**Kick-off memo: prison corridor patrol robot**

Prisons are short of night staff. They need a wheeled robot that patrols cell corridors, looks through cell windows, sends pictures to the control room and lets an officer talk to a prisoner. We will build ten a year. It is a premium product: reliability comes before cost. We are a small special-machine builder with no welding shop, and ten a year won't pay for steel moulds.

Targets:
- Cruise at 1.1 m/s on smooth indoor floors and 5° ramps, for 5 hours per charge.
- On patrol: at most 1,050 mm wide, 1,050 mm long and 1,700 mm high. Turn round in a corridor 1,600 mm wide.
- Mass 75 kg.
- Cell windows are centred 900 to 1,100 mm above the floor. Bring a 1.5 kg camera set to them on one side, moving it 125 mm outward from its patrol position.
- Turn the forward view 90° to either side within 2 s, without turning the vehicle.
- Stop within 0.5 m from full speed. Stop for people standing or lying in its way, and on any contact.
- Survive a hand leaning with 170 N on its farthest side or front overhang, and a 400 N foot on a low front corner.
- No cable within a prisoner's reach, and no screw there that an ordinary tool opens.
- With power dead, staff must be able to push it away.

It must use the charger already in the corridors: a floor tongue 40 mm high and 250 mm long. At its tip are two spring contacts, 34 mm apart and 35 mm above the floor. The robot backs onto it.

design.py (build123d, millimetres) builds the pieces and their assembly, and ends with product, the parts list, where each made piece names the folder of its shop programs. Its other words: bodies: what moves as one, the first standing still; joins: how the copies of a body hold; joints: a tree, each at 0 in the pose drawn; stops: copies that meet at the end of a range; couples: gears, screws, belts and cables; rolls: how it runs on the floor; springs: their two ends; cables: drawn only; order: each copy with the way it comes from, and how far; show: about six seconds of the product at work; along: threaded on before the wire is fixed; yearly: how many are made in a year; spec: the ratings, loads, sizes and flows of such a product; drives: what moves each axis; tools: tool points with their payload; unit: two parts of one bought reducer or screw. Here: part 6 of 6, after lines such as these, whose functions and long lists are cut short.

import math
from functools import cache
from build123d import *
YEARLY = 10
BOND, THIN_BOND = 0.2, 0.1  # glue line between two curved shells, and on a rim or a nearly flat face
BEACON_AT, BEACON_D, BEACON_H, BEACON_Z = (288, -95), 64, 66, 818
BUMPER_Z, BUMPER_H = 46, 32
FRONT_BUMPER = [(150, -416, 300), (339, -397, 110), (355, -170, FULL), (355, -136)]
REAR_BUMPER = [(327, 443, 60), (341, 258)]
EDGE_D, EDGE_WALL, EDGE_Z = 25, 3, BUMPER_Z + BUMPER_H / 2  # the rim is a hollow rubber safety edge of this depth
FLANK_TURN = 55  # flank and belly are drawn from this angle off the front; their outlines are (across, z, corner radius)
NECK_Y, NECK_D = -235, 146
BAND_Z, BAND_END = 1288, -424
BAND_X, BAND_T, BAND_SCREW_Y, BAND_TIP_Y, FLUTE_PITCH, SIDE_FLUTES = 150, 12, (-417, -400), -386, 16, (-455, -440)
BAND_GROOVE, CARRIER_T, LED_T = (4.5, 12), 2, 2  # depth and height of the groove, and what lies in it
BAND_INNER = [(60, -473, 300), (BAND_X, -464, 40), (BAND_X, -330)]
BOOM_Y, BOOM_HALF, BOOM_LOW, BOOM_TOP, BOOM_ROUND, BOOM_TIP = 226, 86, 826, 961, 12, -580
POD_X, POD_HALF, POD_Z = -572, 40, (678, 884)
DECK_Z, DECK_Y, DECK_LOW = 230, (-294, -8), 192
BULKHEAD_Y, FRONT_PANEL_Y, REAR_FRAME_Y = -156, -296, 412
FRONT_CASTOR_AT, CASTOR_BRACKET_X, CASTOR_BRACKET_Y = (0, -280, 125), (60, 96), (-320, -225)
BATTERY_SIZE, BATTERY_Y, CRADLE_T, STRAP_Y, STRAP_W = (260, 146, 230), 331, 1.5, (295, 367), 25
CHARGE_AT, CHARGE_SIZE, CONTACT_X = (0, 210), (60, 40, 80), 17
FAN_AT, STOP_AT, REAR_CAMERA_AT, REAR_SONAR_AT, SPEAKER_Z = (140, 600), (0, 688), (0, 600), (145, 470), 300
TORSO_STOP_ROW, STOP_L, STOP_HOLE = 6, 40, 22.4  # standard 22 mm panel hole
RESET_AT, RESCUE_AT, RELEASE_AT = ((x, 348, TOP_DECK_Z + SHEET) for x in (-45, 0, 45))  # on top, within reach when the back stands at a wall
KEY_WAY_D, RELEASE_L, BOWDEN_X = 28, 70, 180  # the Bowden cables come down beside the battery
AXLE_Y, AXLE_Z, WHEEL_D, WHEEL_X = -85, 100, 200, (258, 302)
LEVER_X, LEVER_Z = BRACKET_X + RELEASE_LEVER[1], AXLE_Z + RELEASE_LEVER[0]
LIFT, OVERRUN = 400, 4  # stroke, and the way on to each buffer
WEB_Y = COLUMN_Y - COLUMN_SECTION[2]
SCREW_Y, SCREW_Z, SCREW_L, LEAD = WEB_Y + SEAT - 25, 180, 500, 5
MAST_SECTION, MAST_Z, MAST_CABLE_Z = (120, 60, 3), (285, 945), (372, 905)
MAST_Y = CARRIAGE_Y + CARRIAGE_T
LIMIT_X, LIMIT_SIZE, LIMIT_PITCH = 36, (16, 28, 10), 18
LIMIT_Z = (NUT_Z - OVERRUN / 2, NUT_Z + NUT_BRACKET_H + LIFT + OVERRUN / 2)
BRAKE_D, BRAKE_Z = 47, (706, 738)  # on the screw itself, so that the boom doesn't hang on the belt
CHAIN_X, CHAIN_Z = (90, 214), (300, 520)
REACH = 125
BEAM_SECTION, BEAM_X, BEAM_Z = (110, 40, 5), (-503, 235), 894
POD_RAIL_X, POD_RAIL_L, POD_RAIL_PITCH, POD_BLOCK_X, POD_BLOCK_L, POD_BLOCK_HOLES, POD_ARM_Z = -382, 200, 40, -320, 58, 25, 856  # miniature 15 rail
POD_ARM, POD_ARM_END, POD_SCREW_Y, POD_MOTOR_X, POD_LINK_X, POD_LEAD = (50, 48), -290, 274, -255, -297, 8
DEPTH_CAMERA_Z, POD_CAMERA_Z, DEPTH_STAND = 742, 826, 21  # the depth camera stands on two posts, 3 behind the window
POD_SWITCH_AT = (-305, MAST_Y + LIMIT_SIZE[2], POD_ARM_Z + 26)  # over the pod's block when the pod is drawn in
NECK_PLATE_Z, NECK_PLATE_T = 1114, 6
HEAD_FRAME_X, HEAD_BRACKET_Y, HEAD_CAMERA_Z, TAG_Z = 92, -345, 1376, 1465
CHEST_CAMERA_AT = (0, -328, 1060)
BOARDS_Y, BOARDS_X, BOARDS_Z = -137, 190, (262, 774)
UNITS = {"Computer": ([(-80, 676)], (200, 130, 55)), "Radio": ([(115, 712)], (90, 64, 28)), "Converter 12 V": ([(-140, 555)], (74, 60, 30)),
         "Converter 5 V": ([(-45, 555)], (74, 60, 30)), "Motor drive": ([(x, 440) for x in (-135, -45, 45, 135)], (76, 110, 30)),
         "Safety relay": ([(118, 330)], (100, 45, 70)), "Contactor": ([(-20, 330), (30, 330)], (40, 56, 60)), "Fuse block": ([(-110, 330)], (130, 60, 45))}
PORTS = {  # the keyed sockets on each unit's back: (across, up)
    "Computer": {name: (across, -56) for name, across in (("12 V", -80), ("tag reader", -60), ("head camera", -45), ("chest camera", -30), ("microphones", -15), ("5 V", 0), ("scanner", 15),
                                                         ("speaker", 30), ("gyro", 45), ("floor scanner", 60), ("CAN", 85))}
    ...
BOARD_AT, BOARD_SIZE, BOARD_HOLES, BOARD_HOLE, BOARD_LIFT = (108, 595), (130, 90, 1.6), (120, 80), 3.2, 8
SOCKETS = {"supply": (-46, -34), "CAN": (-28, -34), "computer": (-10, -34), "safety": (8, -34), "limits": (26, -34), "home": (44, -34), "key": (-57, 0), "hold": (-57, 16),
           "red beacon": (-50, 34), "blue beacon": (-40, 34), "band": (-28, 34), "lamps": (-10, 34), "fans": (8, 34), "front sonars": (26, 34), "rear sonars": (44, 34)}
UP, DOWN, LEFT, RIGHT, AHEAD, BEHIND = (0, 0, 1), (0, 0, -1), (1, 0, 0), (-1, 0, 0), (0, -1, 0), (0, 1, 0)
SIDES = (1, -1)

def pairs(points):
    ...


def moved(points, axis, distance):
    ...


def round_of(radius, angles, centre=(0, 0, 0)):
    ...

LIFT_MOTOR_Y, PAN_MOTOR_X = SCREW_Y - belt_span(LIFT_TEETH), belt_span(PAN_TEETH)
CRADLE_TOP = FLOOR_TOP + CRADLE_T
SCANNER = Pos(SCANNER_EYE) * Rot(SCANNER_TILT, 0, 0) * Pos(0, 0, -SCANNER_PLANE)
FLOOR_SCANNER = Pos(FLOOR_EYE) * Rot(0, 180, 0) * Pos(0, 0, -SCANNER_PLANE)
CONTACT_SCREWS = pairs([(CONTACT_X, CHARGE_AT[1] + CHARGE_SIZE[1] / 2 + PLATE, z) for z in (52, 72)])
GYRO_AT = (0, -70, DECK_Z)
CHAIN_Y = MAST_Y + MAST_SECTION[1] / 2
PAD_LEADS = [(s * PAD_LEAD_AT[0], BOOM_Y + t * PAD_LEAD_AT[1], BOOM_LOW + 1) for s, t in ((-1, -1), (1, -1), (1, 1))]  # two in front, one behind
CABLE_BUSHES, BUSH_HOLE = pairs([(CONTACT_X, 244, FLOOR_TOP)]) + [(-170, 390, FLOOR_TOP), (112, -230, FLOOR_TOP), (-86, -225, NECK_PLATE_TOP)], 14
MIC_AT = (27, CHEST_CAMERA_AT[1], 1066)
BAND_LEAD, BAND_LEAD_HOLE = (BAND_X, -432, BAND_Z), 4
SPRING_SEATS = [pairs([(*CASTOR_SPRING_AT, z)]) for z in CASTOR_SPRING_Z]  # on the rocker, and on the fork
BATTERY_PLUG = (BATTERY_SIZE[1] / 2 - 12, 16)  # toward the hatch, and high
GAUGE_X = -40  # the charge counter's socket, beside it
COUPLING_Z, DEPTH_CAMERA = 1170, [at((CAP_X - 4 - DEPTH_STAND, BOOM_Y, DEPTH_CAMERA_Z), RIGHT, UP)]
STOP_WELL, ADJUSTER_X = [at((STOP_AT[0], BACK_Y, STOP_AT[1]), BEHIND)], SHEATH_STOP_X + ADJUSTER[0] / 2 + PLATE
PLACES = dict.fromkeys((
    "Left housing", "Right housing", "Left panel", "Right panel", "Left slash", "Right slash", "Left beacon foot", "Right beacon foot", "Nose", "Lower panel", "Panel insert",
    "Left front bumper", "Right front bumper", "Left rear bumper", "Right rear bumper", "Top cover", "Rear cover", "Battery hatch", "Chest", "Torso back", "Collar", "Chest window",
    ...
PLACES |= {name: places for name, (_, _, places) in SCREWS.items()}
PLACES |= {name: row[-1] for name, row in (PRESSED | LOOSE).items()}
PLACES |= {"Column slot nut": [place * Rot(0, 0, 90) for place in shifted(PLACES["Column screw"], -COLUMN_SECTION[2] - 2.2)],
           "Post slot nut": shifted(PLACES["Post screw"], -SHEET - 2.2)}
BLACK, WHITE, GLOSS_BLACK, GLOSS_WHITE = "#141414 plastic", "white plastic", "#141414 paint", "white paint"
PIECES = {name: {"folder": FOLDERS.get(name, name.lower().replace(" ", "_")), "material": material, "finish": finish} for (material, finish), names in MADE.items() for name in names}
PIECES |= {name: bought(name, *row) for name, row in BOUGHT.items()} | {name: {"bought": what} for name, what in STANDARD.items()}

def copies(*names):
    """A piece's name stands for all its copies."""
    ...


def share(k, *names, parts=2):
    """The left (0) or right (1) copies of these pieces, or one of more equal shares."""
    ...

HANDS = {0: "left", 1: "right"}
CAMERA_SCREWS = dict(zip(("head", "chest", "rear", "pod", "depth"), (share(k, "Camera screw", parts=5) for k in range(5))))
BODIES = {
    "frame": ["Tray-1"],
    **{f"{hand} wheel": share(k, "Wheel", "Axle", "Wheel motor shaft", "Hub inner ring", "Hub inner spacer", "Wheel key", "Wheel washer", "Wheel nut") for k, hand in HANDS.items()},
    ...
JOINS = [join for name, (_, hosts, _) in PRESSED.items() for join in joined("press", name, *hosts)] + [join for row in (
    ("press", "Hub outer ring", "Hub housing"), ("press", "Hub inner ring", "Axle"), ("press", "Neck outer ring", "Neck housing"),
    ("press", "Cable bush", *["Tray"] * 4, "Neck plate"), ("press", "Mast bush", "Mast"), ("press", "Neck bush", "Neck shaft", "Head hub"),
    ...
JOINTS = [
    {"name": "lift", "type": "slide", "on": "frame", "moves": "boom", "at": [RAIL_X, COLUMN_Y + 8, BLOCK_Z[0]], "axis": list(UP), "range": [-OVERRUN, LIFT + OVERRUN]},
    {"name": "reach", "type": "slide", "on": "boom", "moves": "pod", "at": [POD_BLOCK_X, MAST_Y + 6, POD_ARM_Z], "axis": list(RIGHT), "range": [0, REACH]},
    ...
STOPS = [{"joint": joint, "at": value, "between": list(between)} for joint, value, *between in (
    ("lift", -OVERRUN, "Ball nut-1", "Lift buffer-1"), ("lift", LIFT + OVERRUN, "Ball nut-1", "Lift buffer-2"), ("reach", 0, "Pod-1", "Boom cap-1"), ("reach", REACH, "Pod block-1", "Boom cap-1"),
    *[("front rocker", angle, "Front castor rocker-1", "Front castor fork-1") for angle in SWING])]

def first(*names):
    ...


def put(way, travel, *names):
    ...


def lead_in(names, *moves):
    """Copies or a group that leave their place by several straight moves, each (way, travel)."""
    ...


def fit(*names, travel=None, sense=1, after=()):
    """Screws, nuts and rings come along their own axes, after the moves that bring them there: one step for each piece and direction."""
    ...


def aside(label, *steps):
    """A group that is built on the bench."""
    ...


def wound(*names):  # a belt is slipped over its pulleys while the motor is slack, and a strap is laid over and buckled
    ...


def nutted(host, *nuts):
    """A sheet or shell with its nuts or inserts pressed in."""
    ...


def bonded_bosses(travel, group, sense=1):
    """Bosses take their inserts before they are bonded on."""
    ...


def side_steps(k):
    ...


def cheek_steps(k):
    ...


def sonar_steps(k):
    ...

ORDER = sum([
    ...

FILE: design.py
    aside("torso", first("Chest"), put(BEHIND, 30, "@left torso strip", "@right torso strip"), put(BEHIND, 30, "@torso back"),
          *[put(round_of(1, [s * FLANK_TURN - 90])[0], 120, f"{hand} {piece}") for s, hand in zip(SIDES, ("Left", "Right")) for piece in ("flank", "belly")]),
    put(UP, 760, "@torso"), *[fit(*share(k, "Torso screw"), travel=140, after=[((s, 0, 0), 80)]) for k, s in enumerate(SIDES)],
    # The top cover is threaded on the mast; for service it slides up under the raised boom.
    aside("top cover", first("Top cover"), put(UP, 20, "Torso seal")), lead_in(["@top cover"], (BEHIND, 5), (UP, 700)), fit("Top cover screw"),
    fit("Mast bush-2"), *side_steps(0), *side_steps(1),
    put(BEHIND, 200, "Battery"), wound("Strap"), put(BEHIND, 30, "Battery hatch"), fit("Hatch screw"),
    aside("rear cover", first("Rear cover"), sonar_steps(1), fit("Stop well", "Stop button-1", "Stop button nut-1", travel=70)),
    put(BEHIND, 120, "@rear cover"), fit("Rear cover screw"),
    # Boom
    aside("pod", first("Pod"), fit("Pod insert", "Pod window insert"), put(RIGHT, 70, "Camera-4", "Depth camera"), fit(*CAMERA_SCREWS["pod"], *CAMERA_SCREWS["depth"], travel=35),
          put(RIGHT, 20, "Depth mask"), put(RIGHT, 20, "Pod window"), fit("Pod window screw")),
    aside("pod drive", first("Pod motor angle"), put(LEFT, 210, "Pod motor", "Pod screw"), fit("Pod motor screw"), put(RIGHT, 220, "Pod link"),
          put(RIGHT, 180, "Pod nut"), fit("Pod nut screw")),
    aside("beam", first("Boom beam"), fit("Beam nut", "Beam dowel"), put(BEHIND, 20, "Pod rail"), fit("Pod rail screw", "Pod switch", "Pod switch screw"), put(RIGHT, 200, "Pod block"), put(RIGHT, 60, "Boom cap"), fit("Cap screw"),
          put(RIGHT, 270, "@pod"), fit("Pod block screw", travel=60), put(BEHIND, 120, "@pod drive"), fit("Pod angle screw", "Link screw"), put(BEHIND, 20, "Boom post"), fit("Boom post screw")),
    lead_in(["@beam"], (AHEAD, 10), (UP, 360)), fit("Beam screw", travel=80),
    aside("boom front", first("Boom front"), bonded_bosses(180, copies("Boom boss", "Hook boss"), -1), put(DOWN, 250, "Front boom edge")),
    lead_in(["@boom front"], (AHEAD, 180), (UP, 400)), fit("Boom front screw"),
    aside("boom rear", first("Boom rear"), put(DOWN, 250, "Rear boom edge")), put(BEHIND, 120, "@boom rear"), fit("Boom rear screw"),
    # Collar and head. The head is finished on the bench; its coupling is mated above the shaft and sinks into the bore with the leads' slack.
    aside("collar", first("Collar"), put(BEHIND, 40, "Chest window")), put(UP, 460, "@collar"), fit("Collar screw"), put(UP, 90, "Head coupling"),
    nutted("Head frame", "Head frame nut"), nutted("Head hub", "Neck bush-2"),
    aside("eyes", first("Head bracket"), put(AHEAD, 20, "Camera-1"), put(UP, 20, "Tag reader"), fit(*CAMERA_SCREWS["head"], "Tag screw"), put(UP, 20, "Lens shade")),
    aside("lights", first("Band carrier"), put(AHEAD, 80, "LED strip")), aside("band", first("Light band"), put(BEHIND, 100, "@lights"), put(BEHIND, 40, "Band tip")),
    aside("head", first("Head shell"), fit("Head insert"), put(LEFT, 240, "@Head frame"), fit("Head shell screw"), put(DOWN, 80, "@Head hub"), fit("Flange screw"),
          put(UP, 280, "@eyes"), fit("Head bracket screw"), fit("Visor", travel=150), *cheek_steps(0), *cheek_steps(1), put(AHEAD, 120, "@band"), fit("Band screw")),
    put(UP, 80, "@head"), fit("Head lock screw", travel=70)], [])


# ---- Cables
# The battery's, the contactor's and the charger's leads are single cores; every other cable carries its own return.
# Each ends in a keyed plug, at a unit's socket or at the back of its device, and hangs in a loop of slack where a cover comes off with it.

def lead(d, *way, finish="black rubber"):
    """A cable in straight runs with round corners. A name among the corners is the body that carries those after it."""
    body, corners, through = "frame", [], []
    for item in way:
        if isinstance(item, str):
            body = item
        else:
            corners.append((body, Vector(item)))
    for k, ((near, p), (far, q)) in enumerate(zip(corners, corners[1:])):
        heading, bend = (q - p).normalized(), min(4.5 * d, (q - p).length / (1.2 if k in (0, len(corners) - 2) else 2.1))
        ends = (near, p + heading * bend * (k > 0)), (far, q - heading * bend * (k < len(corners) - 2))
        through += [[on, [round(c, 1) for c in point], [round(c, 3) for c in heading]] for on, point in ends]
    return {"d": d, "finish": finish, "through": through}


def looped(fixed, moving):
    """Two runs of one cable, with a free loop between them."""
    return fixed | {"through": fixed["through"] + moving["through"]}


def terminal(name, port, k=0):
    """The floor of a socket on a unit's back."""
    (where, size), (across, up) = UNITS[name], PORTS[name][port]
    return where[k][0] + across, BOARDS_Y + size[2], where[k][1] + up


def slack(x, y, z, depth, width=50):
    """A loop that hangs from a run along y; a negative width runs forward."""
    return (x, y - width / 2, z), (x, y - width / 2, z - depth), (x, y + width / 2, z - depth), (x, y + width / 2, z)


def socket(name):
    """The plug in one of the controller's sockets."""
    return BOARD_AT[0] - SOCKETS[name][0], BOARDS_Y + BOARD_LIFT + BOARD_SIZE[2], BOARD_AT[1] + SOCKETS[name][1]


def out(point, lane):
    """From a terminal straight back to its lane, the plane y = lane behind the electronics."""
    return point, (point[0], lane, point[2])


def link(d, start, end, lane, finish="black rubber"):
    return lead(d, *out(start, lane), *out(end, lane)[::-1], finish=finish)


def forward(start, lane, x, z):
    """From a terminal through one of the bulkhead's cable ways."""
    return *out(start, lane), (x, lane, z), (x, -215, z)


def back(name, length, k=0):
    """Where the lead enters a device that sits in a panel."""
    return tuple((PLACES[name][k] * Pos(0, 0, -length)).position)


RED, BLUE = "red rubber", "blue rubber"
POLE_Y, POLE_Z = BATTERY_Y + BATTERY_PLUG[0], CRADLE_TOP + BATTERY_SIZE[2] + 4
MAST_LEAD = lambda dy, dz=0: ("boom", (CHAIN_X[0] + dz, CHAIN_Y + dy, CHAIN_Z[0] + 24), (CHAIN_X[0] + dz, CHAIN_Y + dy, MAST_CABLE_Z[0] + dz), (dz, CHAIN_Y + dy, MAST_CABLE_Z[0] + dz),
                              (dz, CHAIN_Y + dy, MAST_CABLE_Z[1] + dz), (-90, CHAIN_Y + dy, MAST_CABLE_Z[1] + dz))
CHAIN_LEAD = lambda dy, z, dx=0: ((160, CHAIN_Y + dy, z), (CHAIN_X[1] + dx, CHAIN_Y + dy, z), (CHAIN_X[1] + dx, CHAIN_Y + dy, CHAIN_Z[1] + 4))
NECK_LEAD = lambda dx, dy: ((-120 + dx, -250 + dy, 700), (60 + dx, -250 + dy, 830), (dx, NECK_Y + dy, 950), (dx, NECK_Y + dy, 1020), "head", (dx, NECK_Y + dy, COUPLING_Z))
HEAD_LEAD = lambda dx, dy, z: ("head", (dx, NECK_Y + dy, COUPLING_Z + 56), (dx, NECK_Y + dy, z))
POD_LEAD_IN = lambda dy, z: ("pod", (POD_ARM_END - 55, BOOM_Y + dy, z), (POD_ARM_END - 30, BOOM_Y + dy, z), (POD_ARM_END - 30, BOOM_Y + dy, POD_ARM_Z), (-528, BOOM_Y + dy, POD_ARM_Z))
SONAR_BACK, LAMP_BACK, KEY_BACK = [back("Sonar", 18, k) for k in range(4)], [back("Lamp", 24, k) for k in HANDS], back("Key switch", 32)
SCANNER_SIDE, FLOOR_SIDE = ([tuple((place * Pos(s * way * 40, 0, 25)).position) for s in SIDES] for place, way in ((SCANNER, 1), (FLOOR_SCANNER, -1)))
RELEASE_END, POD_MOTOR_END = back("Brake release", RELEASE_L), POD_MOTOR_X + 62

CABLES = [
    # Supply; the battery's own fuse guards its two leads
    lead(7, (8, POLE_Y, POLE_Z), (8, POLE_Y, 392), (8, 300, 392), (-135, 280, 400), (-135, 60, 400), *out(terminal("Fuse block", "plus"), 0)[::-1], finish=RED),
    lead(7, (-8, POLE_Y, POLE_Z), (-8, POLE_Y, 378), (-8, 320, 378), (-95, 290, 376), (-95, 60, 376), *out(terminal("Fuse block", "minus"), 0)[::-1]),
    lead(4, (GAUGE_X, POLE_Y, CRADLE_TOP + BATTERY_SIZE[2]), (GAUGE_X, POLE_Y, 430), (GAUGE_X, 330, 430), (-145, 280, 430), (-145, 60, 430), *out(terminal("Computer", "battery"), 60)[::-1]),
    *[lead(4, (s * CONTACT_X, CONTACT_SCREWS[0][1], 81), (s * CONTACT_X, 244, 84), (s * CONTACT_X, 244, 140 + 8 * s), (-150 + 6 * s, 230, 160), (-150 + 6 * s, 20, 160),
           *out(terminal("Fuse block", f"charger {s}"), 20)[::-1], finish=colour) for s, colour in zip(SIDES, (RED, "black rubber"))],
    link(7, terminal("Fuse block", "live"), terminal("Contactor", "in", 0), -40, RED), link(7, terminal("Contactor", "out", 0), terminal("Contactor", "in", 1), -46, RED),
    link(7, terminal("Contactor", "out", 1), terminal("Fuse block", "switched"), -28, RED),
    link(3, terminal("Fuse block", "relay"), terminal("Safety relay", "supply"), -30),
    *[link(3, terminal("Safety relay", f"contactor {k}"), terminal("Contactor", "coil", k), -42 - 6 * k) for k in (0, 1)],
    *[link(6, terminal("Fuse block", f"drive {k}"), terminal("Motor drive", "supply", k), -58 + 7 * (k % 2), RED) for k in range(4)],
    link(4, terminal("Fuse block", "12 V"), terminal("Converter 12 V", "in"), -72, RED),
    link(4, terminal("Fuse block", "5 V"), terminal("Converter 5 V", "in"), -66, RED),
    link(4, terminal("Converter 12 V", "computer"), terminal("Computer", "12 V"), -58), link(4, terminal("Converter 5 V", "computer"), terminal("Computer", "5 V"), -58),
    link(3, terminal("Converter 12 V", "controller"), socket("supply"), -76, RED), link(3, terminal("Converter 12 V", "radio"), terminal("Radio", "12 V"), -70, RED),
    link(4, terminal("Computer", "radio"), terminal("Radio", "computer"), -58),
    link(3, socket("safety"), terminal("Safety relay", "controller"), -46), link(3, socket("hold"), terminal("Fuse block", "hold"), -22),
    # CAN bus
    link(3, terminal("Computer", "CAN"), socket("computer"), -64, BLUE), link(3, socket("CAN"), terminal("Motor drive", "CAN in", 3), -88, BLUE),
    *[link(3, terminal("Motor drive", "CAN out", k), terminal("Motor drive", "CAN in", on), lane, BLUE) for k, on, lane in ((3, 1, -82), (1, 0, -88), (0, 2, -76))],
    # Motors: power, brake and encoder in one cable
    *[lead(7, *out(terminal("Motor drive", "motor", drive), -30), (s * 120, -60, 280), (s * 110, -70, 215), (s * 42, AXLE_Y, 195), (s * 42, AXLE_Y, AXLE_Z + 38)) for s, drive in zip(SIDES, (3, 0))],
    lead(7, *out(terminal("Motor drive", "motor", 1), -36), (0, -36, 330), (0, -40, 253), (0, LIFT_MOTOR_Y - 38, 253)),
    lead(5, *forward(terminal("Motor drive", "motor", 2), -24, 220, 482), (150, -235, 700), (PAN_MOTOR_X, NECK_Y, 900), (PAN_MOTOR_X, NECK_Y, NECK_PLATE_Z - 110.5)),
    # Head, through the neck's bore and its coupling
    lead(5, *forward(terminal("Computer", "tag reader"), -20, -214, 484), *NECK_LEAD(0, 4)), lead(5, *HEAD_LEAD(0, 4, 1330), (0, NECK_Y, 1380), (0, NECK_Y, TAG_Z)),
    lead(5, *forward(terminal("Computer", "head camera"), -12, -226, 478), *NECK_LEAD(-4, -3)), lead(5, *HEAD_LEAD(-4, -3, 1288), (0, -280, HEAD_CAMERA_Z), (0, HEAD_BRACKET_Y, HEAD_CAMERA_Z)),
    lead(3, *forward(socket("band"), -4, -214, 470), *NECK_LEAD(4, -3)),
    lead(3, *HEAD_LEAD(4, -3, BAND_Z), (62, -300, BAND_Z), (62, BAND_LEAD[1], BAND_Z), (BAND_X + CARRIER_T + THIN_BOND, *BAND_LEAD[1:])),
    # Torso
    lead(3, *forward(socket("home"), 2, -226, 462), (-150, -225, 700), (-86, -225, 950), (-86, -225, 1134), (-56, -204, 1134)),
    lead(4, *forward(terminal("Computer", "chest camera"), 8, -214, 452), (-140, -290, 700), (0, -300, 930), (0, -300, CHEST_CAMERA_AT[2]), CHEST_CAMERA_AT),
    *[lead(3, *forward(moved([terminal("Computer", "microphones")], LEFT, 2 * s)[0], 14 + 2 * s, -226, 440 + 2 * s), (-130, -300 + 2 * s, 690), (s * MIC_AT[0], -302, 920),
           (s * MIC_AT[0], -302, MIC_AT[2]), (s * MIC_AT[0], MIC_AT[1] + 6, MIC_AT[2])) for s in SIDES],
    # Boom, through the drag chain
    lead(4, *out(terminal("Computer", "pod camera"), 40), (160, 40, 660), *CHAIN_LEAD(-5, 660, -2.5)),
    lead(4, *out(terminal("Computer", "depth camera"), 46), (160, 46, 680), *CHAIN_LEAD(-5, 680, 2.5)),
    lead(4, *out(terminal("Motor drive", "CAN out", 2), 34), (160, 34, 640), *CHAIN_LEAD(0.5, 640, -2.5), finish=BLUE),
    lead(4, *out(terminal("Fuse block", "pod"), -14), (160, 22, 600), *CHAIN_LEAD(0.5, 600, 2.5), finish=RED),
    lead(2.5, *out(terminal("Safety relay", "boom edges"), 28), (160, 28, 620), *CHAIN_LEAD(6, 620, -2)),
    lead(3, *out(terminal("Safety relay", "pod switch"), 16), (160, 16, 585), *CHAIN_LEAD(6, 585, 2)),
    {"d": 20, "finish": BLACK, "through": [["frame", [CHAIN_X[1], CHAIN_Y, CHAIN_Z[1] + 4], list(DOWN)], ["boom", [CHAIN_X[0], CHAIN_Y, CHAIN_Z[0] + 24], list(UP)]]},
    *[lead(4, *MAST_LEAD(0.5, 2.5 * s), (-130, POD_SCREW_Y, 885 + 5 * s), (-150, POD_SCREW_Y, POD_ARM_Z + 8 * s), (POD_MOTOR_END, POD_SCREW_Y, POD_ARM_Z + 8 * s), finish=colour)
      for s, colour in zip(SIDES, (RED, BLUE))],
    lead(3, *MAST_LEAD(6, 2), (-130, CHAIN_Y + 6, 925), (-220, POD_SWITCH_AT[1], 925), (-250, POD_SWITCH_AT[1] - 5, POD_SWITCH_AT[2]), (POD_SWITCH_AT[0] + LIMIT_SIZE[1] / 2, POD_SWITCH_AT[1] - 5, POD_SWITCH_AT[2])),
    # The two pads lie in series; their leads leave by their backs, inside the boom, and the link has a plug and slack for the rear cover
    lead(2.5, *MAST_LEAD(6, -2)[:-1], (PAD_LEADS[0][0], CHAIN_Y + 6, MAST_CABLE_Z[1] - 2), *moved(PAD_LEADS[:1], UP, 40), PAD_LEADS[0]),
    lead(2.5, "boom", PAD_LEADS[1], *moved(PAD_LEADS[1:], UP, 90), PAD_LEADS[2]),
    # Each camera has its own USB lead; their loops roll as the pod runs out
    looped(lead(4, *MAST_LEAD(-5, -2.5), (-160, CHAIN_Y - 5, 900), (-230, POD_SCREW_Y, 900), (-407, POD_SCREW_Y, 900)),
           lead(4, *POD_LEAD_IN(-3, 900), (-528, BOOM_Y - 3, POD_CAMERA_Z + 16))),
    looped(lead(4, *MAST_LEAD(-5, 2.5), (-160, CHAIN_Y - 5, 908), (-230, POD_SCREW_Y, 908), (-407, POD_SCREW_Y, 908)),
           lead(4, *POD_LEAD_IN(3, 908), (-528, BOOM_Y + 26, POD_ARM_Z), (-516, BOOM_Y + 26, DEPTH_CAMERA_Z + 30), (-516, BOOM_Y, DEPTH_CAMERA_Z), back("Depth camera", 0))),
    # Nose
    lead(4, *forward(terminal("Computer", "scanner"), 20, -214, 430), (-110, -250, 412), (-110, *SCANNER_SIDE[1][1:]), SCANNER_SIDE[1]),
    lead(4, *forward(terminal("Computer", "floor scanner"), -8, -214, 350), (-110, -250, 285), (-110, -325, 285), (-110, *FLOOR_SIDE[1][1:]), FLOOR_SIDE[1]),
    lead(3, *forward(terminal("Computer", "speaker"), 26, -226, 330), (0, -225, SPEAKER_Z), (0, FRONT_PANEL_Y + 30, SPEAKER_Z)),
    *[lead(3, *forward(start, lane, x, z), *slack(KEY_BACK[0] + dx, -258, KEY_BACK[2], 90, -36), (KEY_BACK[0] + dx, *KEY_BACK[1:]))
      for start, lane, x, z, dx in ((terminal("Fuse block", "key"), -60, -214, 400, 4), (socket("key"), 32, -226, 390, -4))],
    lead(3, *forward(socket("front sonars"), -16, 214, 400), *slack(SONAR_BACK[0][0], -256, 400, 100, -36), *out(SONAR_BACK[0], -345)[::-1]),
    link(3, moved(SONAR_BACK, RIGHT, 12)[0], SONAR_BACK[1], -352),
    lead(3, *forward(socket("lamps"), -10, 226, 380), (170, -270, 290), (150, -340, 280), *out(LAMP_BACK[0], -345)[::-1]),
    lead(3, *out(moved(LAMP_BACK, RIGHT, 3)[0], -352), (128, -340, 250), (-128, -340, 250), *out(LAMP_BACK[1], -352)[::-1]),
    # Base
    lead(4, *out(terminal("Computer", "gyro"), -54), (50, -40, 300), (50, GYRO_AT[1], DECK_Z + 7), (20, GYRO_AT[1], DECK_Z + 7)),
    *[lead(3, *out(moved([socket("limits")], LEFT, 2 * s)[0], 50), (64, 50, z), (64, WEB_Y - 5, z), (LIMIT_X + LIMIT_SIZE[0] / 2, WEB_Y - 5, z)) for s, z in zip(SIDES, LIMIT_Z)],
    *[lead(3, *out(socket(f"{colour} beacon"), -52), (s * 200, -40, 700), *slack(s * 235, -60, 700, 150, -40), (s * BEACON_AT[0], BEACON_AT[1], 700), (s * BEACON_AT[0], BEACON_AT[1], BEACON_Z))
      for s, colour in zip(SIDES, ("red", "blue"))],
    lead(3, *out(socket("fans"), 60), *out((FAN_AT[0], REAR_FRAME_Y - 14, FAN_AT[1] + 62), 60)[::-1], (FAN_AT[0], REAR_FRAME_Y - 14, FAN_AT[1] + 40)),
    lead(3, *pairs([(FAN_AT[0] - 40, REAR_FRAME_Y - 14, FAN_AT[1] - 28)])),
    lead(4, *out(terminal("Computer", "rear camera"), -20), (-115, 300, 732), *out((0, REAR_FRAME_Y - 24, REAR_CAMERA_AT[1]), 330)[::-1]),
    lead(3, *out(socket("rear sonars"), 66), (130, 66, 570), *slack(130, 310, 570, 150), *out(SONAR_BACK[2], 370)[::-1]), link(3, moved(SONAR_BACK, RIGHT, 12)[2], SONAR_BACK[3], 380),
    # Stop circuit
    *[link(3, terminal("Safety relay", f"drive {k}"), terminal("Motor drive", "safety", k), lane) for k, lane in ((0, -14), (1, -20), (2, -28), (3, -40))],
    lead(4, *out(terminal("Safety relay", "rear stop"), 72), (120, 72, STOP_AT[1]), *slack(120, 290, STOP_AT[1], 150), *out(back("Stop button", STOP_L), 335)[::-1]),
    *[lead(3, *out(terminal("Safety relay", port), lane), (x, lane, z), (x, 270, z), (*end[:2], z), end)
      for port, lane, x, z, end in (("reset", 78, 128, 735, back("Reset button", 32)), ("rescue", 84, 136, 728, back("Rescue key", 32)), ("brake release", 90, 144, 700, moved([RELEASE_END], AHEAD, 6)[0]))],
    lead(4, *forward(terminal("Safety relay", "torso stop"), -36, 226, 440), (140, -205, 700), (0, -184, 900), (0, -184, back("Stop button", STOP_L, 1)[2]), back("Stop button", STOP_L, 1)),
    lead(5, *forward(terminal("Safety relay", "scanner"), -26, 214, 420), (110, -250, 412), (110, *SCANNER_SIDE[0][1:]), SCANNER_SIDE[0]),
    lead(5, *forward(terminal("Safety relay", "floor scanner"), -32, 214, 360), (110, -250, 285), (110, -325, 285), (110, *FLOOR_SIDE[0][1:]), FLOOR_SIDE[0]),
    lead(4, *out(terminal("Safety relay", "screw brake"), 10), (110, 10, 600), (0, 40, sum(BRAKE_Z) / 2), (0, SCREW_Y - BRAKE_D / 2, sum(BRAKE_Z) / 2)),
    lead(3, *forward(terminal("Safety relay", "front edge"), -44, 214, 340), (150, -215, 290), (150, -215, 170), (*CABLE_BUSHES[3][:2], 150), (*CABLE_BUSHES[3][:2], 84), (88, -290, 84),
         (88, -364, EDGE_Z), (0, -364, EDGE_Z), (0, FRONT_BUMPER[0][1] + EDGE_D - EDGE_WALL, EDGE_Z)),
    lead(3, *out(terminal("Safety relay", "rear edge"), -20), (-170, -10, 420), (-170, 390, 420), (-170, 390, 84), (-130, 378, 80), (0, 380, EDGE_Z), (0, REAR_BUMPER[0][1] - EDGE_D + EDGE_WALL, EDGE_Z)),
    # Bowden cables: each sheath runs from the brake release into its adjuster, and the wire on to the brake's lever
    *[lead(5, moved([RELEASE_END], LEFT, 5 * s)[0], (RELEASE_AT[0] + 5 * s, RELEASE_AT[1], 640), *[(BOWDEN_X + 5 * s, RELEASE_AT[1], z) for z in (480, LEVER_Z + 10)],
           (BOWDEN_X + 5 * s, -25, LEVER_Z), *[(-BOWDEN_X, -25, LEVER_Z)] * (s < 0), (s * BOWDEN_X, AXLE_Y, LEVER_Z), (s * (ADJUSTER_X + 3), AXLE_Y, LEVER_Z)) for s in SIDES],
    *[lead(1.5, (s * (ADJUSTER_X + 3), AXLE_Y, LEVER_Z), (s * (LEVER_X - 3), AXLE_Y, LEVER_Z), finish="steel") for s in SIDES]]


product = {
    "name": "Prison corridor patrol robot",
    "yearly": YEARLY,
    "pieces": PIECES,
    "bodies": BODIES,
    "joins": JOINS,
    "joints": JOINTS,
    "stops": STOPS,
    "couples": [
        {"follows": "lift screw", "drive": "lift", "ratio": -360 / LEAD, "between": ["Ball screw-1", "Ball nut-1"], "unit": True},
        {"follows": "lift motor", "drive": "lift screw", "between": ["Motor pulley-1", "Screw pulley-1"], "belt": "Lift belt-1"},
        {"follows": "pan motor", "drive": "pan", "between": ["Motor pulley-2", "Neck pulley-1"], "belt": "Pan belt-1"},
        {"follows": "pod screw", "drive": "reach", "ratio": -360 / POD_LEAD, "between": ["Pod screw-1", "Pod nut-1"], "unit": True}],
    "springs": [{"copy": f"Castor spring-{k + 1}", **{end: [body, list(moved(seats, FRONT_CASTOR_AT, 1)[k])] for end, body, seats in zip(("from", "to"), ("front rocker", "front fork"), SPRING_SEATS)}}
                for k in HANDS],
    "rolls": {"along": list(AHEAD), "wheels": [[f"{hand} wheel", f"Wheel-{k + 1}"] for k, hand in HANDS.items()] + [[f"castor wheel {k}", f"Castor wheel-{k}"] for k in (1, 2)]
              + [["front wheel", "Front castor wheel-1"]]},
    "drives": [
        *[{"joint": f"{hand} wheel", "by": share(k, "Wheel motor", "Wheel motor shaft"), "rated": 10, "peak": 20, "speed": 630, "brake": True} for k, hand in HANDS.items()],
        {"joint": "pan", "by": ["Pan motor-1", "Pan motor shaft-1"], "rated": 2, "peak": 3, "speed": 60},
        {"joint": "lift", "by": ["Lift motor-1", "Lift motor shaft-1"], "rated": 300, "peak": 600, "speed": 50, "brake": True},
        {"joint": "reach", "by": ["Pod motor-1", "Pod screw-1"], "rated": 50, "peak": 100, "speed": 20}],
    "tools": [{"on": "Pod-1", "at": [POD_X, BOOM_Y, sum(POD_Z) / 2], "payload_kg": 1.5}],
    # Rail      Source                                            Feeds
    # 25.6 V    battery (60 A inside), 40 A fuse, main relay      contactors, converters (fuses 7.5 A and 3 A), safety relay with both scanners, pod switch and screw brake (2 A), key (1 A); charger in (15 A)
    # 24 V      two contactors in series, precharged              wheel drives 2 x 8 A, 16 A peak (fuses 15 A); lift 5 A (10 A); pan 1 A (3 A); the pod's stepper 0.8 A, on its own lead (2 A)
    # 12 V      converter, 10 A                                   each on its own lead: computer 4 A, radio 0.5 A, controller 1.3 A with beacons, light band, lamps, fans, limit switches and the relay's hold input
    # 5 V       converter, 5 A                                    the computer's USB ports: four cameras, depth camera, tag reader and gyro, each on its own lead; the microphones
    # 5 V       the controller's own regulator, 0.1 A             sonars and home sensor
    # The battery counts its charge and tells the computer, on a USB lead of its own; at 20% the robot goes back to the charger.
    # One pole of the key closes the main relay; the other, a dry contact, tells the controller, which holds the relay until the computer has shut down.
    # Each wheel motor and the lift motor has its phases, brake and encoder in one cable to its drive, the pan motor its leads and encoder.
    # One CAN bus runs from the computer through the controller, the four drives and the drag chain to the pod's stepper, terminated at both ends. The computer's amplifier drives the speaker.
    # Either stop button drops both contactors, whose mirror contacts the safety relay reads back: the brakes close, cameras and radio stay on, and only the reset button starts it again.
    # The wheels' brakes give 250 N in all, 3.0 m/s2: less than skids the robot, and three and a half times what holds it on a 5 degree ramp. The nose may dip on the front castor.
    # The floor scanner looks level at 166, 76 degrees to each side, so legs and a lying body cross its plane at any distance. Its fields are as wide as the boom reaches; a stop from 1.1 m/s takes 0.35 m, and 0.43 m down a 5 degree ramp.
    # The safety relay reads the wheels' encoders. It allows 0.1 m/s while the outer field (1.2 m) is crossed, in reverse, and at the boom's tip in a turn on the spot.
    # The inner field ends 150 ahead of the light band and stops all forward travel, so the head never meets a wall or gate; the front edge is for feet under the plane.
    # The upper scanner looks 12 degrees up, 38 to each side: an arm or an open flap in the boom's lane crosses it 1.3 m or more before the boom, and the robot stops short of it.
    # While the floor scanner sees a wall within an arm's reach (0.7 m) of the boom's tip, or the boom is raised, the limit is 0.25 m/s (2.6 J), and the drives push with 130 N at the most and cut out on a stall.
    # From 0.1 m/s the robot stops in 8, and the bumper gives 18; the rear stop button lies 20 inside it. The boom stops in 3, and its pads give 8 under hook, beam and mast alike.
    # The wheels and the lift run only while the pod switch sees the pod drawn in, above the hook's pads. Going down, the lift's drive adds 30 N at the most to the boom's own 100 N.
    # An edge or a pad takes the torque off its drives. The rescue key, while it is held, lets them back off or raise the boom at a creep.
    # The brake release frees the wheels without any power. Its contacts lie in both channels of the stop circuit: until it is turned back, both contactors stay open.
    # The screw's brake closes with the motor's, and also if the two encoders disagree. The pod's stepper stalls at 100 N, and without power a finger pushes the pod back.
    # The fans blow filtered air in at the back; it leaves through the floor's openings.
    "cables": CABLES,
    "order": ORDER,
    "show": [{"move": {"roll": 600}, "seconds": 1.5}, {"move": {"pan": -70, "lift": LIFT}, "seconds": 2}, {"move": {"reach": REACH}, "seconds": 1}, {"light": True, "seconds": 0.5},
             {"move": {"reach": 0, "pan": 60}, "seconds": 1}, {"move": {"lift": 0, "pan": 0, "roll": 1000}, "seconds": 1.5}],
    "spec": {"size": [None, None, 1500], "grams": 75000,
             "volts": 25.6, "watts": 160, "run_hours": 5,
             "loads": [{"on": "Boom beam-1", "newtons": 170, "way": list(DOWN), "at": [BEAM_X[0], MAST_Y, BEAM_Z]},  # a hand that leans on the boom's tip
                       {"on": "Light band-1", "newtons": 170, "way": list(DOWN), "at": [0, BAND_INNER[0][1] - BAND_T / 2, BAND_Z]},  # the same hand on the light band
                       {"on": "Left front bumper-1", "newtons": 400, "way": list(DOWN), "at": [285, -350, BUMPER_Z + BUMPER_H]}]}}  # a foot on the bumper's corner
